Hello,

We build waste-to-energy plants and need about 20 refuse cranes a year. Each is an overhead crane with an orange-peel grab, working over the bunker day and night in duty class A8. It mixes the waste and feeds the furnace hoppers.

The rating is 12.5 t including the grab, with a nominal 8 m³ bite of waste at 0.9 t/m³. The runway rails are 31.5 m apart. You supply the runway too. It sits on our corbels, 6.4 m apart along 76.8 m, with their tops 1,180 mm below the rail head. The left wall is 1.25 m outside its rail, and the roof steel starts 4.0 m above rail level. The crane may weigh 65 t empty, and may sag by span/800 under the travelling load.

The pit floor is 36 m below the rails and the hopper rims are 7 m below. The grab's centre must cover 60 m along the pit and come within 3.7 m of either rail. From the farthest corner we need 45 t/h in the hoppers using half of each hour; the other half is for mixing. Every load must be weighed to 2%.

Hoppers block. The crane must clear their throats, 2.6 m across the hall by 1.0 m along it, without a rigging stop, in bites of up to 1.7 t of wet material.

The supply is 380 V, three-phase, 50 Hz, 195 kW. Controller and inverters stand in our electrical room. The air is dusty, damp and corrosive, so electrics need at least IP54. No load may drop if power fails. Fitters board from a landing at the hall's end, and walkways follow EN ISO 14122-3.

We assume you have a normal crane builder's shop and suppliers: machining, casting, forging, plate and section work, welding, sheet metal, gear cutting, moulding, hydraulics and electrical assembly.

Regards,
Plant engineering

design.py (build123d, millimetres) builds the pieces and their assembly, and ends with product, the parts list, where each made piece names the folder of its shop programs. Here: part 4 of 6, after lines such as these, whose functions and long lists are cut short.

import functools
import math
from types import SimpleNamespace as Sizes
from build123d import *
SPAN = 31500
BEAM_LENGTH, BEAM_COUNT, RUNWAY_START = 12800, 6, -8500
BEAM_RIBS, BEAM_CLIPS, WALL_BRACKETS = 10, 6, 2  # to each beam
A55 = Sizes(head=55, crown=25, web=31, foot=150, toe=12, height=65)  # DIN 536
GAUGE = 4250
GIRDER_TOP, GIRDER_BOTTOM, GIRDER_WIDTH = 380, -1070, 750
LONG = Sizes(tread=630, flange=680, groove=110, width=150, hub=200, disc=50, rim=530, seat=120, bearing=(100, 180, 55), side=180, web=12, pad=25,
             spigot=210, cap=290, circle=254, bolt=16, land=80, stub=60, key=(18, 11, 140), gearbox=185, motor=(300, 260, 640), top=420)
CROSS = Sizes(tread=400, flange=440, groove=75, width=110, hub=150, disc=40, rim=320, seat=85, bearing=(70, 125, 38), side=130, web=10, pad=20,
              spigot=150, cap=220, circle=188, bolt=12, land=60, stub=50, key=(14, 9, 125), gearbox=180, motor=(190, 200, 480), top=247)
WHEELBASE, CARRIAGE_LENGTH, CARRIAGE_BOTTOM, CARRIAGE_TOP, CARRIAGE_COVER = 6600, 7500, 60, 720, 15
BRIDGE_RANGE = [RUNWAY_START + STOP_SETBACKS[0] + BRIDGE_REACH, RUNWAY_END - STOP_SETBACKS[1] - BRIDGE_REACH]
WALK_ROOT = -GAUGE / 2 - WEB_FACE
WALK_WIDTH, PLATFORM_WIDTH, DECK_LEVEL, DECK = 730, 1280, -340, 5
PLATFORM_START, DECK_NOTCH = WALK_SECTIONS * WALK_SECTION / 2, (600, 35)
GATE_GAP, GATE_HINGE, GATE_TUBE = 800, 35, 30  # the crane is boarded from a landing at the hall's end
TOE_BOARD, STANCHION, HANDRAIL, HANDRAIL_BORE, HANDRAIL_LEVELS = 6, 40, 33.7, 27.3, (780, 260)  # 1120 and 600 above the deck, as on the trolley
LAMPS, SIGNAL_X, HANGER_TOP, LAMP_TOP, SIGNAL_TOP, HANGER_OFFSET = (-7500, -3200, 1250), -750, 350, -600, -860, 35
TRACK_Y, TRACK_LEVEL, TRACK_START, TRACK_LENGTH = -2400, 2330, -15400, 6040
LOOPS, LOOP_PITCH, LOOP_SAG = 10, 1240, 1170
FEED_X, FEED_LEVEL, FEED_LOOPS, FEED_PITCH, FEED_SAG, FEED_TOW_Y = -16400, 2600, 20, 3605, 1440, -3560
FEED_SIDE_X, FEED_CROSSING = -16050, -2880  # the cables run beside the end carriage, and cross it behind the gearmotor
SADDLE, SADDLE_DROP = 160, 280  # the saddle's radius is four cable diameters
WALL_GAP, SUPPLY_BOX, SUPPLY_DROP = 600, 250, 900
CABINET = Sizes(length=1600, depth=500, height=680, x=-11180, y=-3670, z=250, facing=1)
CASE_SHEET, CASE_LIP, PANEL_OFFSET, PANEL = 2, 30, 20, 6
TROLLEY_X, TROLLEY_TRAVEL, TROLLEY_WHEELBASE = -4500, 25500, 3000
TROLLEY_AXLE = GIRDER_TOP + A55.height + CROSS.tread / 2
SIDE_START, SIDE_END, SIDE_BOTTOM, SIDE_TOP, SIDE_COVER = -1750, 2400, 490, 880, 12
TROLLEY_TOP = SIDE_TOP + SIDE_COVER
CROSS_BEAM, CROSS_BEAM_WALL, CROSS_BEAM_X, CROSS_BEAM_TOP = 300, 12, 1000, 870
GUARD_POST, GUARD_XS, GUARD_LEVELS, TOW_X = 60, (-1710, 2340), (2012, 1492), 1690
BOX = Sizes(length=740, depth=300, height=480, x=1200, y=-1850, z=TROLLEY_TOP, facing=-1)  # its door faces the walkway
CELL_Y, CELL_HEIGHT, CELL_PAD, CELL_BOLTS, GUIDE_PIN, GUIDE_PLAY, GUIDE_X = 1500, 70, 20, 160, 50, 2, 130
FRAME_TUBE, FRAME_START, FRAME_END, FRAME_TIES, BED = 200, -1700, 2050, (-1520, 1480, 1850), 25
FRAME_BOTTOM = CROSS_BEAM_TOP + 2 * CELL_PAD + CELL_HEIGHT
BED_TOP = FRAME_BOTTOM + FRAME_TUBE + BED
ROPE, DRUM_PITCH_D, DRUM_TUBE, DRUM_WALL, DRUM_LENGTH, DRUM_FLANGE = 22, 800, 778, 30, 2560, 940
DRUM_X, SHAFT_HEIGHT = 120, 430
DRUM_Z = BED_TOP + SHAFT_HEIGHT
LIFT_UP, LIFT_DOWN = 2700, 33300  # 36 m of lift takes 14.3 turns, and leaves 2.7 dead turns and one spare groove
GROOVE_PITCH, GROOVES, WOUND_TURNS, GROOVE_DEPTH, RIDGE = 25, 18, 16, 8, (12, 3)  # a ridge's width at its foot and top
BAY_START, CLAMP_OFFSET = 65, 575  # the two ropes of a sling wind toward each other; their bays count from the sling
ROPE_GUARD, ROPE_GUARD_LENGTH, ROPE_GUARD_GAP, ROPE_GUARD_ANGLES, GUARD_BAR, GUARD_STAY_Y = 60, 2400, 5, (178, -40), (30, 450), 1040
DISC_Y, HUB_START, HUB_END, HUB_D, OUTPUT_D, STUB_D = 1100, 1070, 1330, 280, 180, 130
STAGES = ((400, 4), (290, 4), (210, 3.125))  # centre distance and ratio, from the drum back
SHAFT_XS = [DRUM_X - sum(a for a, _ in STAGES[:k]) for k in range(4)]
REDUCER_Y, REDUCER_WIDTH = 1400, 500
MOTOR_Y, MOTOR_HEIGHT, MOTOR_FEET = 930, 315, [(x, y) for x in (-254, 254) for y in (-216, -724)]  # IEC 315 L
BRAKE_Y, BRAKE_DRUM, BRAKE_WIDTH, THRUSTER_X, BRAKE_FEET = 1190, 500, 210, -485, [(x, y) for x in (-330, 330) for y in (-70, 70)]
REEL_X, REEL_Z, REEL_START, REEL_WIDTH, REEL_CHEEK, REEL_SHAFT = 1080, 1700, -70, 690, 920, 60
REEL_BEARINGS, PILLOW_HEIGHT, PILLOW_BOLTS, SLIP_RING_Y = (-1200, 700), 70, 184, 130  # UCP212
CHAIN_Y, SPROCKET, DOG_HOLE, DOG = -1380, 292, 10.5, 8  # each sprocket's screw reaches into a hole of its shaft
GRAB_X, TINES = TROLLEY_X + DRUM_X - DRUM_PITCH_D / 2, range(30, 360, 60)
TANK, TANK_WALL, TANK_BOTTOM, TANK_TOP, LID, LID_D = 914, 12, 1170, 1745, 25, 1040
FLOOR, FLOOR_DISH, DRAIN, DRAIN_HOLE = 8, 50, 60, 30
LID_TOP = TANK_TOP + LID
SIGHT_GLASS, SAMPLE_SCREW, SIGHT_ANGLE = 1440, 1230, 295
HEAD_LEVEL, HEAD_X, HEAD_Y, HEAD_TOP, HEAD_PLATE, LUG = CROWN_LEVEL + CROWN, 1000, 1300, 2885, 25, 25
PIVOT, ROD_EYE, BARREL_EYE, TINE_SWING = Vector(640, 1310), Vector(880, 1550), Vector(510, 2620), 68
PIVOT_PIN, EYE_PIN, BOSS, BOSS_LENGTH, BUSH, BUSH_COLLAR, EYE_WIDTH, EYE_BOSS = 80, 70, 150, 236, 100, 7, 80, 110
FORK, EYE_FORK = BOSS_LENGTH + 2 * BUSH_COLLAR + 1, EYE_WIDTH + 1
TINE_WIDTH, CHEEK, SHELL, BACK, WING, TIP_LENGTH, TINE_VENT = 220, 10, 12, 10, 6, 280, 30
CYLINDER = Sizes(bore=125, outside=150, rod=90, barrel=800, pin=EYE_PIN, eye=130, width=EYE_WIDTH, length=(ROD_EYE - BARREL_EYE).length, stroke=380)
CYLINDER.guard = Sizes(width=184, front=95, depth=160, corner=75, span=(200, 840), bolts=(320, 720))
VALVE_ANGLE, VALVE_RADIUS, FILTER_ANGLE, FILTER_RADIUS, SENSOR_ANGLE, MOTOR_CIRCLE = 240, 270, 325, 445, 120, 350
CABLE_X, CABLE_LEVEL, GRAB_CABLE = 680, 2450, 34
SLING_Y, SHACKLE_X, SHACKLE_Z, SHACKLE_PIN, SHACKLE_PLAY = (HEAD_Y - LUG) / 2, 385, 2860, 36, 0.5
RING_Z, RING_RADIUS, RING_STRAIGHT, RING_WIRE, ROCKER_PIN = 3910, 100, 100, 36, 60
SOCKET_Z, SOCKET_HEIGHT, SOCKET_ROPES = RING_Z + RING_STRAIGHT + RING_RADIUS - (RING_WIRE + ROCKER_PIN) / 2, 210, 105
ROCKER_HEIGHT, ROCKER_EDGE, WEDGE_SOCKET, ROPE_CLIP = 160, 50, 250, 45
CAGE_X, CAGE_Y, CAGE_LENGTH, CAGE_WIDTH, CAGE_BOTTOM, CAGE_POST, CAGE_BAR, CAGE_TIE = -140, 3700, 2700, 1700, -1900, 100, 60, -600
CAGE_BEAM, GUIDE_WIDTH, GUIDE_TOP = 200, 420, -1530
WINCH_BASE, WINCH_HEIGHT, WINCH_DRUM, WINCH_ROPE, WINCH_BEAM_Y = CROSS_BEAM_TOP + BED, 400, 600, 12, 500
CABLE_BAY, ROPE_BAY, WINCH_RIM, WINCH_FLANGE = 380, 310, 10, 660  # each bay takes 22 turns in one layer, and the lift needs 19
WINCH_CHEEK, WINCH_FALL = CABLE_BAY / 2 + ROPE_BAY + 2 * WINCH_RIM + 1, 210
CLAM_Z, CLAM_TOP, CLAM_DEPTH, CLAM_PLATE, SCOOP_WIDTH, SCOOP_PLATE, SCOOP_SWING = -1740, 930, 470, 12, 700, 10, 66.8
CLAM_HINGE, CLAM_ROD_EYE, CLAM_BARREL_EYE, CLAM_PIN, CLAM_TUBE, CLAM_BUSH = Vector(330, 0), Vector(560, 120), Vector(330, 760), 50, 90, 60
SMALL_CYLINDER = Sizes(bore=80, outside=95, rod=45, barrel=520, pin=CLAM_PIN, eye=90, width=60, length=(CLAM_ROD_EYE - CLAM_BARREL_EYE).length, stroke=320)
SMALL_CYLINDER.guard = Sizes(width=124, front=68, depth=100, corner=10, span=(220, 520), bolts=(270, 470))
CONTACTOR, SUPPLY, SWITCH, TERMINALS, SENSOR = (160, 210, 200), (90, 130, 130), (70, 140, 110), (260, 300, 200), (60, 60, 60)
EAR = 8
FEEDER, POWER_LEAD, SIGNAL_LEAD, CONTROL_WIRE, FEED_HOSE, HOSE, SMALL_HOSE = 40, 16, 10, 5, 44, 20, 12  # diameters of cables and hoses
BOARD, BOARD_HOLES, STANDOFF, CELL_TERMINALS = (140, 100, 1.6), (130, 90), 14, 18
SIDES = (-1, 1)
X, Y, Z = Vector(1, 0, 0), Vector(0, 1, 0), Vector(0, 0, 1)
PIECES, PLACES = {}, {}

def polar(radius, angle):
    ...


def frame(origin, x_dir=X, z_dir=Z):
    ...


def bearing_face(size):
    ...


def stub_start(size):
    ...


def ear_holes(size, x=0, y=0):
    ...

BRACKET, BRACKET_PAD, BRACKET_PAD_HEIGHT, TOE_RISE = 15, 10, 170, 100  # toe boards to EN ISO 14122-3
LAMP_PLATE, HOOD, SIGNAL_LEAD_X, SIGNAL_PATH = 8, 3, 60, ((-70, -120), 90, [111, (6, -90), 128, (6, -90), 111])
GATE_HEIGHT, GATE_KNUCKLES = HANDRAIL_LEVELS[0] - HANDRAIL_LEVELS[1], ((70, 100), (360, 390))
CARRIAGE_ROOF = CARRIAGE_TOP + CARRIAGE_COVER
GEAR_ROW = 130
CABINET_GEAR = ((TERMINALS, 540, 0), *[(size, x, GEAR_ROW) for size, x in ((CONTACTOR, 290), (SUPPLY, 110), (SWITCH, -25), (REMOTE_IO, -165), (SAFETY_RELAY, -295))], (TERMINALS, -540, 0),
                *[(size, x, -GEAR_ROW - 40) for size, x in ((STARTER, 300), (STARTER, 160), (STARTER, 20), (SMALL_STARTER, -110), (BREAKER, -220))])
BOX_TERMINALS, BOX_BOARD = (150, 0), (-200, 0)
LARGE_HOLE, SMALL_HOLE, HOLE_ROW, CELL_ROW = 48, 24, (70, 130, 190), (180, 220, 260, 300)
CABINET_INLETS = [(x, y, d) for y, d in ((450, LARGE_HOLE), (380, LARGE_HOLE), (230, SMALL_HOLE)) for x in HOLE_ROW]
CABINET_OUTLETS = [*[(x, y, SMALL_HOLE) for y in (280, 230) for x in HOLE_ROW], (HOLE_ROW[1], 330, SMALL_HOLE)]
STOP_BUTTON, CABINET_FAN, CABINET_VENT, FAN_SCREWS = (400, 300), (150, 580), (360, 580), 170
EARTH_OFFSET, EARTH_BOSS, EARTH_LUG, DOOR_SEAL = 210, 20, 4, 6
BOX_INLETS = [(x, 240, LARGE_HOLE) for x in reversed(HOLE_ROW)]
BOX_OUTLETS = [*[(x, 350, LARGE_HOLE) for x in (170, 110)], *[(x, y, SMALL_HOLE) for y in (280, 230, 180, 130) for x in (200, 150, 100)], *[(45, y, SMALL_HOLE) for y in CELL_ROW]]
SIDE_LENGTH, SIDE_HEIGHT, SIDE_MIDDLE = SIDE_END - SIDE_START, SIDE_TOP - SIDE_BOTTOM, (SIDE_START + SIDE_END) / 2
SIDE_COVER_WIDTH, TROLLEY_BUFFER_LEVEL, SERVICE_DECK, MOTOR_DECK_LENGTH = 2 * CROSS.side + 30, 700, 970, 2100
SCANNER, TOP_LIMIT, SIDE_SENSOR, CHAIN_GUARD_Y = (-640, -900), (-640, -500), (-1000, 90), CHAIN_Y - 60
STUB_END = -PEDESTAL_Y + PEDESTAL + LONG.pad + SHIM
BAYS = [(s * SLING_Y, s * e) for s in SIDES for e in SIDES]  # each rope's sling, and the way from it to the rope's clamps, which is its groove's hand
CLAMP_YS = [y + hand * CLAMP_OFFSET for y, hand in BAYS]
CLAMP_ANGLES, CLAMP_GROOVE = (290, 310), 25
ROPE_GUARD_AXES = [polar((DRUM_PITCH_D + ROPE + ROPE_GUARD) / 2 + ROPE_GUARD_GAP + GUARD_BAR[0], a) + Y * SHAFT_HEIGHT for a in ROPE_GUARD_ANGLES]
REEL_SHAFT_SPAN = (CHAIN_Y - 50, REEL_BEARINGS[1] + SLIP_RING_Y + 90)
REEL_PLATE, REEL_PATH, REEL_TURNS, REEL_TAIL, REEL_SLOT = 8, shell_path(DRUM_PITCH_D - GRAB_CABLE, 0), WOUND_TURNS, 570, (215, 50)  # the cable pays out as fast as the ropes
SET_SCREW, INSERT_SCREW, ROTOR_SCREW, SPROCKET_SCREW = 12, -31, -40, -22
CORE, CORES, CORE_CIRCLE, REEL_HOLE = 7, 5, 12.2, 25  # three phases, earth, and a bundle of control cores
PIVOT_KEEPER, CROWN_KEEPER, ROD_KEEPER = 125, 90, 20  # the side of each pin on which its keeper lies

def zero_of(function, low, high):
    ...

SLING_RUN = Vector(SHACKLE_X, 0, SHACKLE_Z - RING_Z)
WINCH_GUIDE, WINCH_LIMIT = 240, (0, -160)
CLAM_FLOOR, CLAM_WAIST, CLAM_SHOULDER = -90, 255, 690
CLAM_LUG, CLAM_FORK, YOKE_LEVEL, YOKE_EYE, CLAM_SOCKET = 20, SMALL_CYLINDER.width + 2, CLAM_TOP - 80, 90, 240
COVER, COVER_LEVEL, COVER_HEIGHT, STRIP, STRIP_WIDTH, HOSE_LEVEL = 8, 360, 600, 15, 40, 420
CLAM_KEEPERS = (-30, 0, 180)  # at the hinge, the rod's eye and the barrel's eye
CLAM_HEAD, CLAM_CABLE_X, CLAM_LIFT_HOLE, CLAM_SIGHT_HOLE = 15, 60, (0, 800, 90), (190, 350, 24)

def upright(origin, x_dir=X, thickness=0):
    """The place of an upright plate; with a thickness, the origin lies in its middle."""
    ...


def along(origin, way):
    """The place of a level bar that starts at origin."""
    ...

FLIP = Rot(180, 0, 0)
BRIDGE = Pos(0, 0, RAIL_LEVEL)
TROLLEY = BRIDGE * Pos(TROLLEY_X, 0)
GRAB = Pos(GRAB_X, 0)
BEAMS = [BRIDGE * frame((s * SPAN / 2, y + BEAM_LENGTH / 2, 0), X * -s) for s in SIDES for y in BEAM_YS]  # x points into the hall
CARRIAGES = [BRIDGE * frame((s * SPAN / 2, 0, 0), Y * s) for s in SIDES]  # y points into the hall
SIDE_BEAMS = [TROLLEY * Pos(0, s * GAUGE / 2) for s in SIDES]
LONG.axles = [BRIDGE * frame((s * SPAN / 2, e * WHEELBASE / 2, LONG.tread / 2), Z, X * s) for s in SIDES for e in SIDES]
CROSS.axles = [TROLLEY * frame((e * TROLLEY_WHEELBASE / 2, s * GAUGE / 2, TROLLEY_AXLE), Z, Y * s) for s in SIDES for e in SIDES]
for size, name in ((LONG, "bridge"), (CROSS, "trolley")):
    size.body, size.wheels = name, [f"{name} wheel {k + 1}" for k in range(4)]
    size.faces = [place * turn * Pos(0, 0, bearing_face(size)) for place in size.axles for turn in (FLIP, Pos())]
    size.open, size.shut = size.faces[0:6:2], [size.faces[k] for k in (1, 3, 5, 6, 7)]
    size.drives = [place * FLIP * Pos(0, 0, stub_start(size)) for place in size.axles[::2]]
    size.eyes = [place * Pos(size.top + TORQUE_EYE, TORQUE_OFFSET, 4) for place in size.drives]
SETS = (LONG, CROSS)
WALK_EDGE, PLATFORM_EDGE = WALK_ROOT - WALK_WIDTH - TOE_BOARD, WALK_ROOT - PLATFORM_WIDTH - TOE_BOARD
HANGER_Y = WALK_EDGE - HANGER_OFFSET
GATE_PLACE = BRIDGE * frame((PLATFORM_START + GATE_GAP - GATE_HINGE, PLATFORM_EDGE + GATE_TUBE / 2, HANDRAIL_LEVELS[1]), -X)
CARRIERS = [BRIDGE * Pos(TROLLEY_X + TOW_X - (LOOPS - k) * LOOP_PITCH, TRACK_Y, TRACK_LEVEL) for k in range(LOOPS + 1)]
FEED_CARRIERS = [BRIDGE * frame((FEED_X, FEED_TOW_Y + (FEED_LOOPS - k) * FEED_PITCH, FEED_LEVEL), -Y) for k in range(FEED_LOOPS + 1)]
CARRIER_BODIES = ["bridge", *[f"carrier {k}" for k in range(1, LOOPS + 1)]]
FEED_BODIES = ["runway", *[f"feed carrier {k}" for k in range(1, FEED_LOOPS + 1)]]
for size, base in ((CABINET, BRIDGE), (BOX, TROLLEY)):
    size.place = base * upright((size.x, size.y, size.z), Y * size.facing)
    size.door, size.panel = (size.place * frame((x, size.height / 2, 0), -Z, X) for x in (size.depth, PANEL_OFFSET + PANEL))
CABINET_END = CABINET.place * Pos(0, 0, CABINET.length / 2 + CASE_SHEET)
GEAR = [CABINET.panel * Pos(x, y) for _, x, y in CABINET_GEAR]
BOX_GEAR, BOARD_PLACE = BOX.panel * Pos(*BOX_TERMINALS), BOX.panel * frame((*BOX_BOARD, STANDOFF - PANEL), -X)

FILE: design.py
EARTHS = [terminals * frame((size.facing * EARTH_OFFSET, -140, EARTH_BOSS), Y * size.facing) for size, terminals in ((CABINET, GEAR[6]), (BOX, BOX_GEAR))]
VENTS = [CABINET_END * Pos(*CABINET_FAN), CABINET.place * Pos(*CABINET_VENT, -CABINET.length / 2 - CASE_SHEET) * FLIP]
SIDE_COVERS = [beam * frame((SIDE_MIDDLE, 0, SIDE_TOP), X * -s) for beam, s in zip(SIDE_BEAMS, SIDES)]
LIMITS = [*[place * Pos(0, 0, CARRIAGE_ROOF) for place in CARRIAGES], *[cover * Pos(*SIDE_SENSOR, SIDE_COVER) for cover in SIDE_COVERS]]
SCANNER_PLACE = TROLLEY * Pos(*SCANNER, BED_TOP - BED) * FLIP

CELLS = [TROLLEY * frame((s * CROSS_BEAM_X, e * CELL_Y, CROSS_BEAM_TOP), X * s) for s in SIDES for e in SIDES]
DRUM, REEL = TROLLEY * frame((DRUM_X, 0, DRUM_Z), X, Y), TROLLEY * frame((REEL_X, 0, REEL_Z), X, Y)
ROPE_CLAMPS = [DRUM * frame(polar(DRUM_TUBE / 2, a) + Z * z, polar(1, a + 90), polar(1, a)) for z in CLAMP_YS for a in CLAMP_ANGLES]
DRUM_BEARING = DRUM * FLIP * Pos(0, 0, STUB_END)
SHAFTS = [TROLLEY * Pos(x, REDUCER_Y, DRUM_Z) for x in SHAFT_XS]
MOTOR, BRAKE = (TROLLEY * Pos(SHAFT_XS[3], y, DRUM_Z) for y in (MOTOR_Y, BRAKE_Y))
PILLOWS = [TROLLEY * Pos(REEL_X, y, REEL_Z) for y in (*REEL_BEARINGS, REEL_BEARINGS[1] + SLIP_RING_Y)]
SET_SCREWS = [REEL * along((REEL_SHAFT / 2 + SET_SCREW, 0, z), X) for z in (*[y + INSERT_SCREW for y in REEL_BEARINGS], REEL_BEARINGS[1] + SLIP_RING_Y + ROTOR_SCREW)]
SPROCKET_SCREWS = [hub * along((d / 2 + SET_SCREW, 0, CHAIN_Y + SPROCKET_SCREW), X) for hub, d in ((DRUM, STUB_D - 5), (REEL, REEL_SHAFT))]
CHAIN_GUARD_PLACE = TROLLEY * upright((0, CHAIN_GUARD_Y, BED_TOP), Y)
BAY_MIDDLES = [y + hand * (BAY_START + GROOVES * GROOVE_PITCH / 2) for y, hand in BAYS]
ROPE_GUARDS = [TROLLEY * upright((DRUM_X, 0, BED_TOP)) * Pos(axis) * Rot(0, 0, a) for axis, a in zip(ROPE_GUARD_AXES, ROPE_GUARD_ANGLES)]
GUARD_STAYS = [TROLLEY * upright((DRUM_X, s * GUARD_STAY_Y, BED_TOP), X, BED) for s in SIDES]
ENCODERS = [*[size.open[1] * Pos(0, 0, size.pad) for size in SETS], SHAFTS[0] * frame((0, REDUCER_WIDTH + 20, 0), X, Y)]
WINCH_PLACE = TROLLEY * Pos(CAGE_X, CAGE_Y + WINCH_DRUM / 2, WINCH_BASE + WINCH_HEIGHT)
TOP_LIMITS = [TROLLEY * Pos(*TOP_LIMIT, BED_TOP - BED) * FLIP, WINCH_PLACE * Pos(*WINCH_LIMIT, -WINCH_HEIGHT - BED) * FLIP]
CAGE_SIDES = [TROLLEY * frame((CAGE_X, CAGE_Y, 0), X * -s) for s in SIDES]
CAGE_INSIDE, CAGE_MOUTH, CAGE_RIM = (Vector(CAGE_LENGTH / 2 - inset, CAGE_WIDTH / 2 - inset) for inset in (CAGE_POST, CAGE_BAR, CAGE_BAR / 2))  # the bars lie flush with the posts' outer faces
GUIDE_CORNERS = [upright((s * (CAGE_INSIDE.X - GUIDE_WIDTH / 2), -CAGE_MOUTH.Y, 0), Y, GUIDE_WIDTH) for s in SIDES]

ARMS = [GRAB * Rot(0, 0, a) * upright((0, 0, 0)) for a in TINES]
RAMS = [arm * frame(BARREL_EYE, ROD_EYE - BARREL_EYE) for arm in ARMS]
GUARDS = [ram * frame(X * CYLINDER.guard.span[0], -Z, X) for ram in RAMS]
TINE_BODIES, BARRELS, RODS = ([f"{name} {k + 1}" for k in range(len(TINES))] for name in ("tine", "barrel", "rod"))
MANIFOLD = GRAB * Rot(0, 0, VALVE_ANGLE)
VALVE = MANIFOLD * Pos(VALVE_RADIUS, 0, LID_TOP)
DRAIN_FACE = GRAB * Pos(0, 0, TANK_BOTTOM - FLOOR_DISH - FLOOR - DRAIN) * FLIP
TANK_PORTS = [GRAB * Rot(0, 0, SIGHT_ANGLE) * along((TANK / 2, 0, z), X) for z in (SIGHT_GLASS, SAMPLE_SCREW)]
TILT = GRAB * Rot(0, 0, SENSOR_ANGLE) * frame((VALVE_RADIUS, 0, LID_TOP), Y)
LEGS = [GRAB * frame((0, e * SLING_Y, RING_Z), X * s) * frame((0, 0, 0), Y.cross(SLING_RUN), SLING_RUN) for e in SIDES for s in SIDES]
SHACKLES = [GRAB * frame((s * SHACKLE_X, e * SLING_Y, SHACKLE_Z), Y * e, (-s * SLING_RUN.X, 0, -SLING_RUN.Z)) for e in SIDES for s in SIDES]
SOCKETS = [GRAB * upright((0, e * SLING_Y, SOCKET_Z), X * -e) for e in SIDES]
ROCKER_PIVOTS = [clevis * Pos(0, ROCKER_HEIGHT) for clevis in SOCKETS]
ROPE_ENDS = [clevis * frame((0, SOCKET_HEIGHT, s * SOCKET_ROPES), X, Y) for clevis in SOCKETS for s in SIDES]
CLAM = TROLLEY * upright((CAGE_X, CAGE_Y, CLAM_Z))
JAWS = [CLAM * Rot(0, a, 0) for a in (0, 180)]
CLAM_RAMS = [jaw * frame(CLAM_BARREL_EYE, CLAM_ROD_EYE - CLAM_BARREL_EYE) for jaw in JAWS]
SCOOPS, CLAM_BARRELS, CLAM_RODS = ([f"{name} {k + 1}" for k in range(2)] for name in ("scoop", "clam barrel", "clam rod"))
CLAM_COVERS = [jaw * frame((CLAM_WAIST - 20, COVER_LEVEL, 0), -Z, X) for jaw in JAWS]
CLAM_EYES, CLAM_LUG_ZS = [CLAM * frame((s * WINCH_FALL, YOKE_LEVEL + YOKE_EYE, 0), X * s, Y) for s in SIDES], (CLAM_FORK / 2, -CLAM_FORK / 2 - CLAM_LUG)
CLAM_LID = CLAM * frame(Y * YOKE_LEVEL, X, Y)
PACK = CLAM * frame((0, CLAM_FLOOR + BED, 0), X, Y)


def pin_places(places, centre, grip, angle):
    return [place * Pos(centre + Z * grip / 2) * Rot(0, 0, angle) for place in places]


PINS = [Sizes(d=PIVOT_PIN, on="grab", places=pin_places(ARMS, PIVOT, FORK + 2 * LUG, PIVOT_KEEPER)),
        Sizes(d=EYE_PIN, on=TINE_BODIES, places=pin_places(ARMS, ROD_EYE, TINE_WIDTH, ROD_KEEPER)),
        Sizes(d=EYE_PIN, on="grab", places=pin_places(ARMS, BARREL_EYE, EYE_FORK + 2 * LUG, CROWN_KEEPER)),
        Sizes(d=CLAM_PIN, on=SCOOPS * 2, places=pin_places(JAWS, CLAM_HINGE, SCOOP_WIDTH, CLAM_KEEPERS[0]) + pin_places(JAWS, CLAM_ROD_EYE, SCOOP_WIDTH, CLAM_KEEPERS[1])),
        Sizes(d=CLAM_PIN, on="clamshell", places=pin_places(JAWS, CLAM_BARREL_EYE, CLAM_DEPTH + 2 * CLAM_HEAD, CLAM_KEEPERS[2]))]


def grommets(d):
    """Bodies and places of the grommets in the enclosures' holes of one size."""
    walls = (("bridge", CABINET, -1, CABINET_INLETS), ("bridge", CABINET, 1, CABINET_OUTLETS), ("trolley", BOX, -1, BOX_INLETS), ("trolley", BOX, 1, BOX_OUTLETS))
    return zip(*[(body, size.place * frame((x, y, s * (size.length / 2 + CASE_SHEET)), X, Z * s)) for body, size, s, holes in walls for x, y, hole in holes if hole == d])

def ears(place, size):
    return [place * Pos(x, y, EAR) for x, y, _ in ear_holes(size)]


# Bodies and joins

def of(name, share=0, shares=1):
    """The copies of a piece, or one of several equal shares of them."""
    count = len(PLACES[name]) // shares
    return [f"{name}-{k + 1}" for k in range(share * count, (share + 1) * count)]


def entry(copy):
    name, _, number = copy.rpartition("-")
    return PLACES[name][int(number) - 1]


@functools.cache
def extent(copy):
    shape = globals()["make_" + copy.rpartition("-")[0].lower().replace(" ", "_")]()
    return Part(shape.wrapped.Moved(entry(copy)[0].wrapped)).bounding_box(optimal=False)


def meet(a, b):
    """Whether two copies of one body lie against each other."""
    if entry(a)[1] != entry(b)[1]:
        return False
    overlap = sorted(min(p, q) - max(u, v) for p, q, u, v in zip(extent(a).max, extent(b).max, extent(a).min, extent(b).min))
    return overlap[0] > -1 and overlap[1] > 1


def listed(copies):
    return [c for name in copies.split(", ") for c in of(name)] if isinstance(copies, str) else copies


def join(these, those, kind="weld"):
    return [[a, b, kind] for a in listed(these) for b in listed(those) if (these != those or a < b) and meet(a, b)]


def rail_ends():
    """The open ends of the handrails: each tube, with its body and the place of its plug."""
    free, run = listed("Platform rail, Return rail, Gate rail, Guard rail, Side rail, Near rail"), of("Walkway rail")
    ends = [(tube, FLIP) for tube in free + run[:2]] + [(tube, Pos(0, 0, round(max(extent(tube).size)))) for tube in free + run[-2:]]
    return list(zip(*[(tube, entry(tube)[1], entry(tube)[0] * end) for tube, end in ends]))


def bodies():
    found = {}
    for name in PLACES:
        for copy in of(name):
            found.setdefault(entry(copy)[1], []).append(copy)
    return found


def joins():
    # Welded pieces are drawn touching, without root gaps and beads, and only the seams that hold each piece are listed
    # Every screw in a tapped hole is set with threadlocker, which also seals those in the tank's lid; it isn't listed
    webs, cheeks = "Middle web, End web", "Left cheek, Right cheek"
    welds = [
        ("Runway web", "Runway flange, Runway rib"), ("Runway web", "Runway web"), ("Runway rail", "Runway rail"),
        ("Runway clip, Runway stop, Runway stop gusset", "Runway flange"), ("Runway stop", "Runway stop gusset"), ("Feed beam", "Wall bracket, Feed track"), ("Wall bracket", "Wall bracket cap"),
        (of("Runway rib")[len(BEAMS) * BEAM_RIBS:], of("Runway flange", 1, 2)), ("Feed track", "Feed track"), ("Festoon track", "Festoon track"),
        ("Carriage inner web, Carriage outer web", "Carriage cover, Carriage floor, Carriage bulkhead, Carriage end, Bridge bearing pad"),
        ("Backing plate", "Carriage bulkhead"), ("Carriage cover", "Torque bracket, Feed mast"), ("Feed arm", "Feed mast, Feed plate"),
        ("Middle web", "Middle flange, End web"), ("Middle flange, End web", "Top end flange, Bottom end flange"), ("Joint plate", "End web, Top end flange"),
        (webs, "Diaphragm, Short diaphragm, Web stiffener, Bracket pad, Post foot, Walkway deck, Platform deck, Tread"), ("Bracket pad", "Walkway bracket, Platform bracket"),
        ("Middle flange, Top end flange", "Trolley clip, Rail stop, Trolley stop, Trolley stop gusset"), ("Trolley stop", "Trolley stop gusset"), ("Trolley rail", "Trolley rail"),
        ("Walkway deck", "Walkway bracket, Walkway toe board"), ("Platform deck", "Platform bracket, Platform toe board, Return toe board, End toe board, Cabinet foot"), ("Cabinet foot", "Cabinet leg"),
        ("Stanchion", "Walkway toe board, Platform toe board, End toe board, Walkway rail, Platform rail, Return rail, Gate rail, Post foot"),
        ("Stanchion foot", "Stanchion, Platform deck"), ("Walkway bracket", "Walkway toe board"), ("Platform bracket", "Platform toe board"),
        ("Walkway toe board", "Hanger lug"), ("Lamp hanger, Signal hanger", "Hanger lug, Hanger handle, Lamp plate, Signal hood"),
        ("Festoon post", "Post foot, Festoon arm, Post brace"), ("Festoon track", "Festoon arm"),
        ("Cabinet case", "Cabinet leg, Cabinet left end, Cabinet right end, Cabinet roof, Cabinet panel"), ("Box case", "Side cover, Box left end, Box right end, Box panel"),
        ("Earth boss", "Cabinet panel, Box panel"),
        ("Side web", "Side cover, Side floor, Side end, Trolley bearing pad, Cross beam, Outrigger stub, Outrigger, Edge beam, Tread"),
        ("Side cover", "Torque bracket, Service deck, Guard post, Tow post, Side toe board, Near toe board"), ("Edge beam", "Service deck, Motor deck, Guard post"), ("Motor deck", "Cross beam"),
        ("Guard post", "Guard rail, Side rail, Near rail, Guard toe board"), ("Tow post", "Tow plate"), ("Cell seat", "Cross beam, Guide pin"),
        ("Frame beam", "Cell pad, Frame tie, Hoist bed"), ("Hoist bed", "Frame tie, Pedestal, Pedestal gusset, Motor stool, Reel stand, Guard stay, Lower guard stay"),
        ("Rope guard", "Guard stay, Lower guard stay, Guard bar"),
        ("Pedestal", "Pedestal gusset, Bridge bearing pad"), ("Reel stand", "Reel stand cap"), ("Reel cheek", "Reel core, Reel shaft"),
        ("Drum shell", "Drum disc, Drum flange, Drive flange"), ("Tail hub", "Drum disc, Drum flange"),
        ("Outrigger", "Winch beam, Cage beam"), ("Winch bed", "Winch beam"), ("Cage post", "Cage beam, Cage tie, Cage long bar, Cage short bar"),
        ("Cage guide, Far guide", "Cage long bar, Cage short bar, Guide rib"),
        ("Clam frame", "Clam floor, Cover strip, Clam yoke, Hinge tube, Clam head plate"), ("Clam yoke", "Clam beam, Clam lid"), ("Scoop cheek", "Scoop back, Scoop tube"), ("Scoop tube", "Scoop lug"),
        ("Tank shell", "Tank floor, Tank lid, Tank rib, Pivot lug"), ("Tank floor", "Drain boss"), ("Tank lid", "Tank rib, Pivot lug, Column"),
        ("Crown ring", "Collar, Column"), ("Crown plate", "Column, Collar, Crown lug"), ("Collar", "Crown lug"), ("Column", "Cable arm"),
        ("Head floor", "Head chain plate, Head side plate"), ("Head chain plate", "Head side plate"),
        (cheeks, "Tine shell, Tine back, Tine tip, Pivot boss"), ("Tine shell", "Left wing, Right wing, Tine tip"),
        ("Left cheek", of("Left wing") + of("Eye boss")[::2] + of("Wing end")[::2]), ("Right cheek", of("Right wing") + of("Eye boss")[1::2] + of("Wing end")[1::2]),
    ]
    presses = [  # grommets and the cable grip are rubber, and snap in behind a lip
        ("Bridge drive axle, Bridge idle axle, Drum stub", "Bridge wheel, Bridge inner ring, Tail hub"), ("Trolley drive axle, Trolley idle axle", "Trolley wheel, Trolley inner ring"),
        ("Bridge seal, Trolley seal", "Bridge open capsule, Trolley open capsule"), ("Pivot bush, Hinge bush", "Pivot boss, Hinge tube"),
        ("Bridge outer ring, Trolley outer ring", "Bridge capsule, Bridge open capsule, Trolley capsule, Trolley open capsule"),
        ("Standoff", "Box panel"), ("Cable grip", "Cable arm"), ("Large grommet, Small grommet", "Cabinet left end, Cabinet right end, Box left end, Box right end, Clam lid"),
        ("Tube plug", "Rope guard, Reel shaft"), ("Reel grommet", "Reel shaft"),
        *[([plug], [tube]) for plug, tube in zip(of("Rail plug"), rail_ends()[0])],
    ]
    clamps = [("End clamp", "Festoon track, Feed track"), ("Gate hinge", "Stanchion")]
    resting = [("Runway rail", "Runway flange"), ("Trolley rail", "Middle flange, Top end flange"), ("Cell pad", "Load cell")]  # clips and guide pins keep them in place
    glued = [("Rating plate", "Collar"), ("Clam rating plate, Clam type plate", "Clam frame"), ("Cabinet seal", "Cabinet door"), ("Box seal", "Box door")]
    return [j for kind, pairs in (("weld", welds), ("press", presses), ("clamp", clamps), ("rests", resting), ("glue", glued))
            for these, those in pairs for j in join(these, those, kind)]


# Axes

def point(place, x=0, y=0, z=0):
    return [round(v, 3) for v in (place * Pos(x, y, z)).position]


def way(place, direction=Z):
    return [round(v, 6) + 0 for v in (place * Pos(direction)).position - place.position]


def joint(name, kind, on, place, axis=Z, **words):
    return {"name": name, "type": kind, "on": on, "moves": name, "at": point(place), "axis": way(place, axis), **words}


TROLLEY_RANGE = [s * TROLLEY_TRAVEL / 2 - TROLLEY_X for s in SIDES]
BRIDGE_RATE, TROLLEY_RATE, ROPE_RATE, WINCH_RATE = (math.radians(d / 2) for d in (LONG.tread, CROSS.tread, DRUM_PITCH_D, WINCH_DRUM))  # mm a degree
FALLS = [y + hand * (BAY_START + (GROOVES - WOUND_TURNS + 0.5) * GROOVE_PITCH) for y, hand in BAYS]
JOINTS = [  # wheels and drums turn all round; the rails and the ropes set the travel
    joint("bridge", "slide", "runway", BRIDGE * Pos(-SPAN / 2, 0), Y, range=BRIDGE_RANGE, lifts_off=True),
    joint("trolley", "slide", "bridge", SIDE_BEAMS[0] * Pos(0, 0, GIRDER_TOP + A55.height), X, range=TROLLEY_RANGE, lifts_off=True),
    joint("drum", "hinge", "trolley", DRUM, -Z),
    joint("hoist", "cord", "trolley", DRUM * Pos(-DRUM_PITCH_D / 2, 0, FALLS[0]), Y, moves="grab", range=[-LIFT_UP, LIFT_DOWN]),
    *[joint(name, "hinge", "grab", arm * Pos(PIVOT), -Z, range=[0, TINE_SWING]) for name, arm in zip(TINE_BODIES, ARMS)],
    joint("winch drum", "hinge", "trolley", WINCH_PLACE, X),
    joint("auxiliary hoist", "cord", "trolley", WINCH_PLACE * Pos(-WINCH_FALL, -WINCH_DRUM / 2, -WINCH_GUIDE), -Z, moves="clamshell", range=[0, LIFT_UP + LIFT_DOWN]),
    *[joint(name, "hinge", "clamshell", jaw * Pos(CLAM_HINGE), -Z, range=[0, SCOOP_SWING]) for name, jaw in zip(SCOOPS, JAWS)],
    *[joint(name, "hinge", on, ram) for on, names, rams in (("grab", BARRELS, RAMS), ("clamshell", CLAM_BARRELS, CLAM_RAMS)) for name, ram in zip(names, rams)],
    *[joint(name, "slide", on, ram, X, range=[0, CYLINDER.stroke]) for name, on, ram in zip(RODS, BARRELS, RAMS)],
    *[joint(name, "slide", on, ram, X, range=[0, SMALL_CYLINDER.stroke]) for name, on, ram in zip(CLAM_RODS, CLAM_BARRELS, CLAM_RAMS)],
    *[joint(name, "hinge", size.body, Pos(place.position), axis) for size, axis in zip(SETS, (X, -Y)) for name, place in zip(size.wheels, size.axles)],
    *[joint(name, "hinge", "trolley", place, -Y) for name, place in zip(("third shaft", "second shaft", "hoist rotor"), SHAFTS[1:])],
    joint("reel", "hinge", "trolley", REEL, -Z),
    joint("gate", "hinge", "bridge", GATE_PLACE, -Z, range=[0, 90], holds_by="hand"),
    *[joint(CARRIER_BODIES[k], "slide", "bridge", CARRIERS[k], X, range=[v * k / LOOPS for v in TROLLEY_RANGE]) for k in range(1, LOOPS + 1)],
    *[joint(FEED_BODIES[k], "slide", "runway", FEED_CARRIERS[k], -X, range=[v * k / FEED_LOOPS for v in BRIDGE_RANGE]) for k in range(1, FEED_LOOPS + 1)],
]
STOPS = [{"joint": name.lower(), "at": at, "between": [f"{name} buffer-{k + 3}", f"{stop} stop-{k + 3}"]}
         for name, stop, ends in (("Bridge", "Runway", BRIDGE_RANGE), ("Trolley", "Trolley", TROLLEY_RANGE)) for k, at in enumerate(ends)]
LINKAGES = [{"between": [piston, lever], "at": point(ram, size.length), "axis": way(ram)}
            for size, *parts in ((CYLINDER, RODS, TINE_BODIES, RAMS), (SMALL_CYLINDER, CLAM_RODS, SCOOPS, CLAM_RAMS)) for piston, lever, ram in zip(*parts)]
GEAR_TRAIN = (("drum", "Reducer output-1"), ("third shaft", "Reducer third shaft-1"), ("second shaft", "Reducer second shaft-1"), ("hoist rotor", "Reducer input-1"))
TREADS = [[[f"{wheel_name}-{k + 1}", f"{rail_name}-{n}"] for k, n in enumerate(rails)]
          for wheel_name, rail_name, rails in (("Bridge wheel", "Runway rail", (1, 1, BEAM_COUNT + 1, BEAM_COUNT + 1)), ("Trolley wheel", "Trolley rail", (1, 2, 4, 5)))]
COUPLES = [
    {"follows": "hoist", "drive": "drum", "ratio": ROPE_RATE, "drum": "Drum shell-1"},
    {"follows": "auxiliary hoist", "drive": "winch drum", "ratio": WINCH_RATE, "drum": "Winch drum-1"},
    *[{"follows": fast[0], "drive": slow[0], "ratio": -ratio, "between": [fast[1], slow[1]], "unit": True} for slow, fast, (_, ratio) in zip(GEAR_TRAIN, GEAR_TRAIN[1:], STAGES)],
    {"follows": "reel", "drive": "drum", "between": ["Reel sprocket-1", "Drum sprocket-1"], "belt": "Reel chain-1"},
    # The first wheel of each set draws it along its rail, which turns the other three.
    *[{"follows": name, "drive": size.body, "between": pair, "friction": True} if k else {"follows": size.body, "drive": name, "between": pair[::-1], "friction": True}
      for size, pairs in zip(SETS, TREADS) for k, (name, pair) in enumerate(zip(size.wheels, pairs))],
    *[{"follows": names[k], "drive": drive, "ratio": k / (len(names) - 1), "cable": True} for drive, names in (("trolley", CARRIER_BODIES), ("bridge", FEED_BODIES)) for k in range(1, len(names))],
]
DRIVES = [
    # Wheel 3 of each set has a twin gearmotor on the same inverter, which doubles the pull; it isn't listed
    {"joint": "bridge wheel 1", "by": ["Bridge gearmotor-1", "Bridge hollow shaft-1"], "rated": 1920, "peak": 3780, "speed": 212, "brake": True},  # 49.4 N m x 41 x 0.95, 70 m/min
    {"joint": "trolley wheel 1", "by": ["Trolley gearmotor-1", "Trolley hollow shaft-1"], "rated": 680, "peak": 1350, "speed": 238, "brake": True},  # 20 N m x 36 x 0.95, 50 m/min
    {"joint": "drum", "by": ["Hoist motor-1", "Hoist rotor-1"], "rated": 60000, "peak": 90000, "speed": 119, "brake": True},  # 1273 N m x 50 x 0.95
    {"joint": "winch drum", "by": ["Winch case-1", "Winch drum-1"], "rated": 9600, "peak": 14400, "speed": 40, "brake": True},  # 7.5 kW x 0.9
    # At the relief valves' settings and the shortest levers: 282 kN at 230 bar on 260 mm, and 80 kN at 160 bar on 164 mm. Both grabs shut in 13 s, and check valves hold them.
    # The pumps are power-regulated: the speed holds up to 120 bar on the grab, and falls as the pressure rises to give the torque.
    # One valve feeds all cylinders of a grab in parallel, so the controller has one axis where six or two are listed
    *[{"joint": name, "by": [f"Cylinder barrel-{k + 1}", f"Cylinder rod-{k + 1}"], "rated": 73000, "peak": 73000, "speed": 5.3, "brake": True} for k, name in enumerate(TINE_BODIES)],
    *[{"joint": name, "by": [f"Clam barrel-{k + 1}", f"Clam rod-{k + 1}"], "rated": 13000, "peak": 13000, "speed": 5.3, "brake": True} for k, name in enumerate(SCOOPS)],
]
SHOW = [
    {"move": {"bridge wheel 1": 5000 / BRIDGE_RATE, "trolley wheel 1": 8000 / TROLLEY_RATE}, "seconds": 1.2},
    {"move": {"drum": 600 / ROPE_RATE}, "seconds": 0.4},
    {"move": dict.fromkeys(TINE_BODIES, TINE_SWING), "seconds": 1.1},
    {"move": {"drum": -1200 / ROPE_RATE}, "seconds": 0.7},
    {"move": {"bridge wheel 1": 2000 / BRIDGE_RATE, "trolley wheel 1": 6000 / TROLLEY_RATE}, "seconds": 0.7},
    {"move": dict.fromkeys(TINE_BODIES, 0), "seconds": 0.7},
    {"move": {"bridge wheel 1": 0, "trolley wheel 1": 0, "drum": 0}, "seconds": 1},
    {"move": {"winch drum": 1500 / WINCH_RATE}, "seconds": 0.5},
    {"move": dict.fromkeys(SCOOPS, SCOOP_SWING), "seconds": 0.4},
    {"move": dict.fromkeys(SCOOPS, 0), "seconds": 0.4},
    {"move": {"winch drum": 0}, "seconds": 0.5},
]


# Ropes, cables and hoses

RUBBER, ROPE_STEEL, SHEATHS = "black rubber", "#3a3632 paint", ("black rubber", "#9fb0ae rubber", "black rubber")
BUNDLE, SADDLE_LINE, SADDLE_WRAP = FEEDER + 2, SADDLE + FEEDER / 2 + 1, 70


def knot(body, place, at, heading):
    return [body, point(place, *Vector(at)), way(place, Vector(heading).normalized())]


def cable(d, through, finish=RUBBER):
    return {"d": d, "finish": finish, "through": through}


def laid(body, place, d, start, *moves, aside=(0, 0, 0)):
    """A run that goes along each (axis, coordinate) in turn, bent at four diameters; aside sets it beside that line, as one of a bundle."""
    corners, aside = [Vector(start)], Vector(aside)
    for axis, value in moves:
        corners.append(corners[-1] + axis * (value - corners[-1].dot(axis)))
    legs = [b - a for a, b in zip(corners, corners[1:])]
    room = [leg.length / (1 if k in (0, len(legs) - 1) else 2) - 1 for k, leg in enumerate(legs)]
    through = [knot(body, place, corners[0] + aside, legs[0])]
    for k, corner in enumerate(corners[1:-1]):
        before, after, radius = legs[k].normalized(), legs[k + 1].normalized(), min(4 * d + 4, *room[k:k + 2])
        through.append(knot(body, place, corner - before * radius + aside, before))
        aside -= (before + after) * aside.dot(after)
        through.append(knot(body, place, corner + after * radius + aside, after))
    return [*through, knot(body, place, corners[-1] + aside, legs[-1])]


def lead(body, place, d, start, *moves):
    return cable(d, laid(body, place, d, start, *moves))


def wound(body, place, radius, angle, z):
    return knot(body, place, polar(radius, angle) + Z * z, polar(1, angle + 90))


def terminal(size, hole, x):
    """Where a cable that comes through a hole of an enclosure meets its terminals, x from the enclosure's middle."""
    return Vector(size.x + x, size.y + size.facing * hole[0], size.z + hole[1])


def festoon(places, names, pitch, sag, lane):
    """Over each saddle, and in a catenary to the next."""
    half = pitch / 2 - SADDLE_LINE
    a = zero_of(lambda a: a * (math.cosh(half / a) - 1) - sag, half / 10, 10 * half)
    run, drop, slope = pitch / 2 - half / 2, sag - a * (math.cosh(half / 2 / a) - 1), math.sinh(half / 2 / a)
    through = []
    for k, (place, body) in enumerate(zip(places, names)):
        saddle = place * Pos(0, lane, -SADDLE_DROP)
        low = [knot(body, saddle, (s * run, 0, -drop), (1, 0, -s * slope)) for s in SIDES]
        over = [knot(body, saddle * Rot(0, angle, 0), Z * SADDLE_LINE, X) for angle in (-SADDLE_WRAP, 0, SADDLE_WRAP)]
        through += low[:k > 0] + over + low[1:1 + (k < len(places) - 1)]
    return through


def feeders():
    """From the supply box on the wall to the cabinet, and from the cabinet to the trolley's box."""
    found, face = [], CABINET_GEAR[0][1] + TERMINALS[0] / 2
    deck, roof, wall = DECK_LEVEL + BUNDLE / 2, CARRIAGE_ROOF + BUNDLE / 2, CABINET.x - CABINET.length / 2
    for k, sheath in enumerate(SHEATHS):
        lane = (k - 1) * BUNDLE
        supply = laid("runway", FEED_CARRIERS[0], FEEDER, (-SADDLE_LINE, SUPPLY_BOX - WALL_GAP, -SUPPLY_DROP), (Y, 0), (Z, -SADDLE_DROP), aside=Z * -lane)
        drop = Vector(FEED_X, FEED_TOW_Y - SADDLE_LINE, FEED_LEVEL - SADDLE_DROP)
        twist = [knot("bridge", BRIDGE, drop - Z * 300 * n + polar(lane, 30 * n), -Z) for n in range(3)]
        inward = laid("bridge", BRIDGE, FEEDER, drop - Z * 900, (Z, roof), (X, FEED_SIDE_X), (Y, FEED_CROSSING), (X, -15150),
                      (Z, deck), (X, -14400), (Y, CABINET.y + HOLE_ROW[1]), (X, wall - 420), (Z, CABINET.z + CABINET_INLETS[3][1]), (X, wall - 230), aside=Y * lane)
        inlet = min(CABINET_INLETS[3:6], key=lambda hole: abs(CABINET.y + hole[0] - inward[-1][1][1]))
        found.append(cable(FEEDER, [*supply, *festoon(FEED_CARRIERS, FEED_BODIES, FEED_PITCH, FEED_SAG, lane), *twist, *inward, knot("bridge", BRIDGE, terminal(CABINET, inlet, -face), X)], sheath))
        outward = laid("bridge", BRIDGE, FEEDER, (wall - 230, CABINET.y + HOLE_ROW[1], CABINET.z + CABINET_INLETS[0][1]), (X, wall - 490), (Z, deck + BUNDLE), (X, -14200), (Y, WALK_ROOT - 260),
                       (X, CARRIERS[0].position.X - SADDLE_LINE), (Z, 850), (Y, TRACK_Y), (Z, 1500), aside=Y * lane)
        down = laid("trolley", TROLLEY, FEEDER, (TOW_X + SADDLE_LINE, BOX.y - HOLE_ROW[1], 1400), (Z, BOX.z + BOX_INLETS[0][1]), (X, TOW_X - 30), aside=Y * (HOLE_ROW[k] - HOLE_ROW[1]))
        found.append(cable(FEEDER, [knot("bridge", BRIDGE, terminal(CABINET, CABINET_INLETS[k], -face), -X), knot("bridge", BRIDGE, terminal(CABINET, CABINET_INLETS[k], -CABINET.length / 2 - 25), -X),
                                    *outward, *festoon(CARRIERS, CARRIER_BODIES, LOOP_PITCH, LOOP_SAG, lane), *down,
                                    *[knot("trolley", TROLLEY, terminal(BOX, BOX_INLETS[k], x), -X) for x in (BOX.length / 2 + 22, BOX_TERMINALS[0] + TERMINALS[0] / 2)]], sheath))
        found[-2]["through"].insert(-1, knot("bridge", BRIDGE, terminal(CABINET, inlet, -CABINET.length / 2 - 25), X))
    return found


def bridge_leads():
    face, wall, deck = CABINET_GEAR[0][1] + TERMINALS[0] / 2, CABINET.length / 2, DECK_LEVEL + POWER_LEAD / 2 + 1
    left, right = [terminal(CABINET, hole, -face) for hole in CABINET_INLETS[6:]], [terminal(CABINET, hole, face) for hole in CABINET_OUTLETS]
    motor_x, motor_z, motor_y = SPAN / 2 - stub_start(LONG) - LONG.gearbox - 230, LONG.tread / 2 + LONG.motor[0], LONG.motor[1] / 2 + 35
    sensor_x, sensor_z, encoder_x = SPAN / 2 - SENSOR[1] / 2, CARRIAGE_ROOF + 10, SPAN / 2 - bearing_face(LONG) - LONG.pad - 90
    west, east, rail_side = CABINET.x - wall - 120, CABINET.x + wall + 120, WALK_EDGE + TOE_BOARD
    routes = [
        (POWER_LEAD, left[0], (X, west), (Z, deck), (Y, PLATFORM_EDGE + 55), (X, -14600), (Z, motor_z), (Y, -WHEELBASE / 2 - motor_y), (X, -motor_x)),  # left gearmotor
        (SIGNAL_LEAD, left[1], (X, west), (Z, deck), (Y, WALK_ROOT - 70), (X, -14620), (Z, 390), (Y, WALK_ROOT + 50), (X, -15450), (Z, sensor_z), (Y, 0), (X, -sensor_x)),  # left limit sensor
        (SIGNAL_LEAD, left[2], (X, west - 30), (Z, deck), (Y, WALK_ROOT - 90), (X, -14560), (Z, 390), (Y, WALK_ROOT + 80), (X, -15480), (Z, 600), (Y, WHEELBASE / 2), (X, -15360), (Z, LONG.tread / 2), (X, -encoder_x)),
        (POWER_LEAD, right[2], (X, east + 40), (Z, deck), (Y, WALK_ROOT - 90), (X, 14400), (Z, motor_z), (Y, -WHEELBASE / 2 + motor_y), (X, motor_x)),  # right gearmotor
        (SIGNAL_LEAD, right[5], (X, east), (Z, deck), (Y, WALK_ROOT - 70), (X, 14450), (Z, 390), (Y, WALK_ROOT + 80), (X, 15450), (Z, sensor_z), (Y, 0), (X, sensor_x)),  # right limit sensor
    ]
    lights = sorted([*[(x + 100, LAMP_TOP) for x in LAMPS], (SIGNAL_X + SIGNAL_LEAD_X, SIGNAL_TOP - HOOD)], reverse=True)
    for k, (start, (x, top)) in enumerate(zip((right[4], right[1], right[3], right[0]), lights)):
        routes.append((SIGNAL_LEAD, start, (X, east + 80 + 30 * k), (Z, deck), (Y, rail_side + 120 - 15 * k), (X, x), (Z, deck + TOE_RISE), (Y, HANGER_Y), (Z, top)))
    routes.append((SIGNAL_LEAD, right[6], (X, east + 230), (Z, deck + 16), (Y, WALK_ROOT - 110), (X, PLATFORM_START + GATE_GAP + 15), (Y, PLATFORM_EDGE + 45), (Z, HANDRAIL_LEVELS[1] + GATE_KNUCKLES[0][0])))  # gate switch
    return [lead("bridge", BRIDGE, *route) for route in routes]


def cabinet_leads():  # on the panel
    gear = [Sizes(x=x, y=y, start=x + size[0] / 2, end=x - size[0] / 2, top=y + size[1] / 2, bottom=y - size[1] / 2, front=size[2]) for size, x, y in CABINET_GEAR]
    (inlet, contactor, supply, _, remote, relay, outlet), (*starters, breaker) = gear[:7], gear[7:]
    button, fan = (Vector(40 - CABINET.length / 2, y - CABINET.height / 2, x - PANEL_OFFSET - PANEL) for x, y in (STOP_BUTTON, CABINET_FAN))
    routes = [(d, (a.end, GEAR_ROW - 20, 70), (X, b.start)) for a, b, d in zip(gear, gear[1:7], (FEEDER, POWER_LEAD, *[SIGNAL_LEAD] * 4))]  # mains, then 24 V and signals
    routes += [(POWER_LEAD, (starters[0].x, contactor.bottom, 150), (Y, starters[0].top)), *[(POWER_LEAD, (a.end, a.y, 70), (X, b.start)) for a, b in zip(gear[7:], gear[8:])]]  # switched mains
    for k, starter in enumerate(starters):
        routes += [(POWER_LEAD if k == 1 else SIGNAL_LEAD, (starter.x, starter.bottom, 40 + 25 * k), (Y, starter.bottom - 55), (X, inlet.x + 30 * k), (Y, inlet.bottom)),  # to its own festoon cores
                   (CONTROL_WIRE, (remote.x - 10 * k, remote.bottom, 20 + 15 * k), (Y, starter.top + 40), (X, starter.x), (Y, starter.top))]  # its coils
    routes += [(SIGNAL_LEAD, (breaker.x, breaker.bottom, 70), (Y, breaker.bottom - 60), (X, outlet.x), (Y, outlet.bottom)),  # lights
               (CONTROL_WIRE, (relay.x, relay.top, 40), (Y, contactor.top + 40), (X, contactor.x), (Y, contactor.top)),  # main contactor's coil
               (CONTROL_WIRE, (relay.x, relay.bottom, 90), (Y, 0), (X, inlet.end)),  # inverters' enable
               (CONTROL_WIRE, (inlet.end, starters[0].top - 30, 90), (X, starters[0].start)),  # hoist inverter's brake relay
               (SIGNAL_LEAD, (remote.x + 30, remote.bottom, 100), (Y, -20), (X, inlet.end)),  # trolley's sensors and both grabs' valves
               (SIGNAL_LEAD, button, (X, relay.x), (Y, relay.y), (Z, relay.front)),  # stop button
               (SIGNAL_LEAD, fan, (X, supply.x), (Y, supply.top))]
    return [lead("bridge", CABINET.panel, *route) for route in routes]


def trolley_leads():
    out = [terminal(BOX, hole, BOX_TERMINALS[0] - TERMINALS[0] / 2) for hole in BOX_OUTLETS]
    cover, beam, rise, over = TROLLEY_TOP + 9, CROSS_BEAM_X - CROSS_BEAM / 2 - 9, (GAUGE - SIDE_COVER_WIDTH) / 2 - 14, TROLLEY_TOP + TOE_RISE + 10
    motor_y, motor_z, motor_x = GAUGE / 2 - stub_start(CROSS) - CROSS.gearbox - 150, TROLLEY_AXLE + CROSS.motor[0] + 65, CROSS.motor[1] / 2 + 35
    sensor_y, far, winch_y, winch_z = GAUGE / 2 - SIDE_SENSOR[1] - SENSOR[1] / 2, GAUGE / 2 - 110, CAGE_Y + WINCH_DRUM / 2, WINCH_BASE + WINCH_HEIGHT
    routes = [
        (FEEDER, out[0], (X, 100), (Y, -1760), (X, -1250), (Y, MOTOR_Y - 350), (Z, DRUM_Z + 350), (X, SHAFT_XS[3] - 150)),  # hoist motor
        (GRAB_CABLE, out[1], (X, 660), (Y, -1600), (X, 1280), (Y, REEL_BEARINGS[1] + SLIP_RING_Y + 200), (Z, REEL_Z), (X, REEL_X + 68)),  # slip rings
        (POWER_LEAD, out[2], (X, 200), (Y, -1850), (X, -1330), (Y, BRAKE_Y - 200), (Z, BED_TOP + 200), (Y, BRAKE_Y - 26)),  # brake thruster
        (POWER_LEAD, out[3], (X, 300), (Z, cover), (Y, -GAUGE / 2 - 55), (X, -TROLLEY_WHEELBASE / 2 + 240), (Z, 1050), (Y, -motor_y), (X, -TROLLEY_WHEELBASE / 2 + motor_x), (Z, motor_z)),  # near gearmotor
        (SIGNAL_LEAD, out[4], (X, 670), (Y, -1720), (Z, 840), (X, beam), (Y, 1700), (X, 760), (Z, FRAME_BOTTOM - 10), (Y, FRAME_END + 20), (Z, DRUM_Z), (X, DRUM_X), (Y, REDUCER_Y + REDUCER_WIDTH + 110)),  # hoist encoder
        (SIGNAL_LEAD, out[5], (X, 400), (Y, -1900), (Z, cover), (X, SIDE_MIDDLE + SIDE_SENSOR[0]), (Y, -sensor_y)),  # near limit sensor
        (POWER_LEAD, out[6], (X, 560), (Y, -1850), (Z, 760), (X, beam), (Y, 1780), (X, 640), (Z, cover + 16), (Y, far - 10), (X, -TROLLEY_WHEELBASE / 2 + 240), (Z, 1050), (Y, motor_y),
         (X, -TROLLEY_WHEELBASE / 2 - motor_x), (Z, motor_z)),  # far gearmotor
        (SIGNAL_LEAD, out[7], (X, 620), (Y, -1730), (X, -800), (Z, FRAME_BOTTOM - 10), (Y, SCANNER[1]), (Z, BED_TOP - BED - 35), (X, SCANNER[0] - SENSOR[0] / 2)),  # scanner
        (POWER_LEAD, out[8], (X, 480), (Y, -1810), (Z, 720), (X, beam), (Y, rise), (Z, over), (Y, 2330), (Z, 760), (Y, CAGE_Y - 400), (Z, winch_z), (Y, winch_y - 140)),  # auxiliary hoist and clamshell
        (SIGNAL_LEAD, out[9], (X, 600), (Y, -1850), (Z, 800), (X, beam), (Y, 1740), (Z, cover), (X, SIDE_MIDDLE - SIDE_SENSOR[0]), (Y, sensor_y)),  # far limit sensor
        (SIGNAL_LEAD, out[10], (X, 640), (Y, -1770), (Z, CROSS_BEAM_TOP + 6), (X, 1230), (Z, TROLLEY_AXLE), (X, TROLLEY_WHEELBASE / 2), (Y, -GAUGE / 2 + bearing_face(CROSS) + CROSS.pad + 90)),  # encoder
        (SIGNAL_LEAD, out[11], (X, 360), (Y, -1750), (X, -830), (Z, FRAME_BOTTOM - 70), (Y, TOP_LIMIT[1]), (Z, BED_TOP - BED - 35), (X, TOP_LIMIT[0] - SENSOR[0] / 2)),  # top limit
        (SIGNAL_LEAD, out[12], (X, 440), (Y, -1860), (Z, 695), (X, beam - 15), (Y, rise), (Z, over), (Y, 2330), (Z, 720), (Y, CAGE_Y - 320), (X, CAGE_X - WINCH_CHEEK - 100), (Z, winch_z),
         (X, CAGE_X - WINCH_CHEEK - 370), (Y, winch_y - 70)),  # auxiliary hoist's encoder and switches
        (SIGNAL_LEAD, out[13], (X, 520), (Y, -1870), (Z, 675), (X, beam - 27), (Y, rise), (Z, over), (Y, 2330), (Z, 640), (Y, winch_y + WINCH_LIMIT[1]), (Z, CROSS_BEAM_TOP - 35), (X, CAGE_X + SENSOR[0] / 2)),  # its top limit
        (SIGNAL_LEAD, terminal(BOX, (42, BOX.height / 2 - 1.5 * CELL_TERMINALS), BOX_BOARD[0] + BOARD[0] / 2 - 4), (X, out[0].X)),  # summing board's output
    ]
    found = [lead("trolley", TROLLEY, *route) for route in routes]
    level, side = CROSS_BEAM_TOP + CELL_PAD + 40, CROSS_BEAM_X - 55
    cells = (((Y, -CELL_Y), (X, side)), ((Y, -1300), (X, 810), (Y, CELL_Y), (X, side)), ((Y, -CELL_Y), (X, -side)), ((Y, -1650), (X, -780), (Y, CELL_Y), (X, -side)))
    for k, (hole, moves) in enumerate(zip(BOX_OUTLETS[-4:], cells)):
        pad = terminal(BOX, (42, BOX.height / 2 + (k - 1.5) * CELL_TERMINALS), BOX_BOARD[0] - BOARD[0] / 2 + 4)
        down = (X, 760 - 20 * k), (Z, level + 15 * (k == 2))
        found.append(cable(SIGNAL_LEAD, [knot("trolley", TROLLEY, pad, -X), *laid("trolley", TROLLEY, SIGNAL_LEAD, terminal(BOX, hole, 10 - BOX.length / 2), *down, *moves)]))
    return found

def ropes():
    """Each rope lies on the drum from its clamps to its fall, and hangs from there to a socket; the grab's cable comes off the reel likewise."""
    found, radius = [], DRUM_PITCH_D / 2
    for (sling, hand), y, clamp in zip(BAYS, FALLS, CLAMP_YS):
        turns = [wound("drum", DRUM, radius, 180 + 45 * n, y + hand * GROOVE_PITCH * n / 8) for n in range(8 * WOUND_TURNS + 2)]
        tail = [wound("drum", DRUM, radius, a, clamp - hand * CLAMP_GROOVE) for a in range(CLAMP_ANGLES[0] - 10, CLAMP_ANGLES[1] + 20, 10)]
        top = Vector(point(DRUM, -radius, 0, y))
        end = Vector(GRAB_X, sling + hand * SOCKET_ROPES, SOCKET_Z + SOCKET_HEIGHT + WEDGE_SOCKET + ROPE_CLIP)
        found += [cable(ROPE, [knot("trolley", Pos(), top, end - top), knot("grab", Pos(), end, end - top)], ROPE_STEEL), cable(ROPE, turns + tail, ROPE_STEEL)]
    turns = [wound("reel", REEL, radius, 180 + 45 * n, REEL_TAIL * n / (8 * REEL_TURNS)) for n in range(8 * REEL_TURNS + 1)]
    tail = [knot("reel", REEL, polar(r, a) + Z * REEL_TAIL, polar(1, a + turn)) for r, a, turn in ((345, 240, 98), (335, 290, 90), (310, 335, 110), (90, 0, 180))]
    found.append(cable(GRAB_CABLE, turns + tail))
    found += [cable(CORE, laid("reel", REEL, CORE - 1, (90, 0, REEL_TAIL), (X, 0), (Z, REEL_SHAFT_SPAN[1]), aside=Vector(0, CORE_CIRCLE / 2).rotate(Axis.X, n * 360 / CORES)))
              for n in range(CORES)]  # its cores, to the slip rings
    top, grip = Vector(point(REEL, -radius)), Vector(point(GRAB, CABLE_X, 0, CABLE_LEVEL + 300))
    found.append(cable(GRAB_CABLE, [knot("trolley", Pos(), top, grip - top), knot("grab", Pos(), grip + X * 5, grip - top),
                                    *laid("grab", GRAB, 2 * GRAB_CABLE, (CABLE_X, 0, CABLE_LEVEL + 110), (Z, LID_TOP + 265), (X, 300))]))
    *falls, lead_fall = [[knot("trolley", WINCH_PLACE, (x, -WINCH_DRUM / 2, z), -Z) for z in (-50, -WINCH_GUIDE)] for x in (-WINCH_FALL, WINCH_FALL, CABLE_BAY / 2 - 10)]
    found += [cable(WINCH_ROPE, [*fall, knot("clamshell", eye, Z * CLAM_SOCKET, -Z)], ROPE_STEEL) for fall, eye in zip(falls, CLAM_EYES)]
    return [*found, cable(POWER_LEAD, lead_fall + laid("clamshell", CLAM, POWER_LEAD, (CLAM_CABLE_X, CLAM_TOP, 0), (Y, CLAM_FLOOR + BED + 600)))]
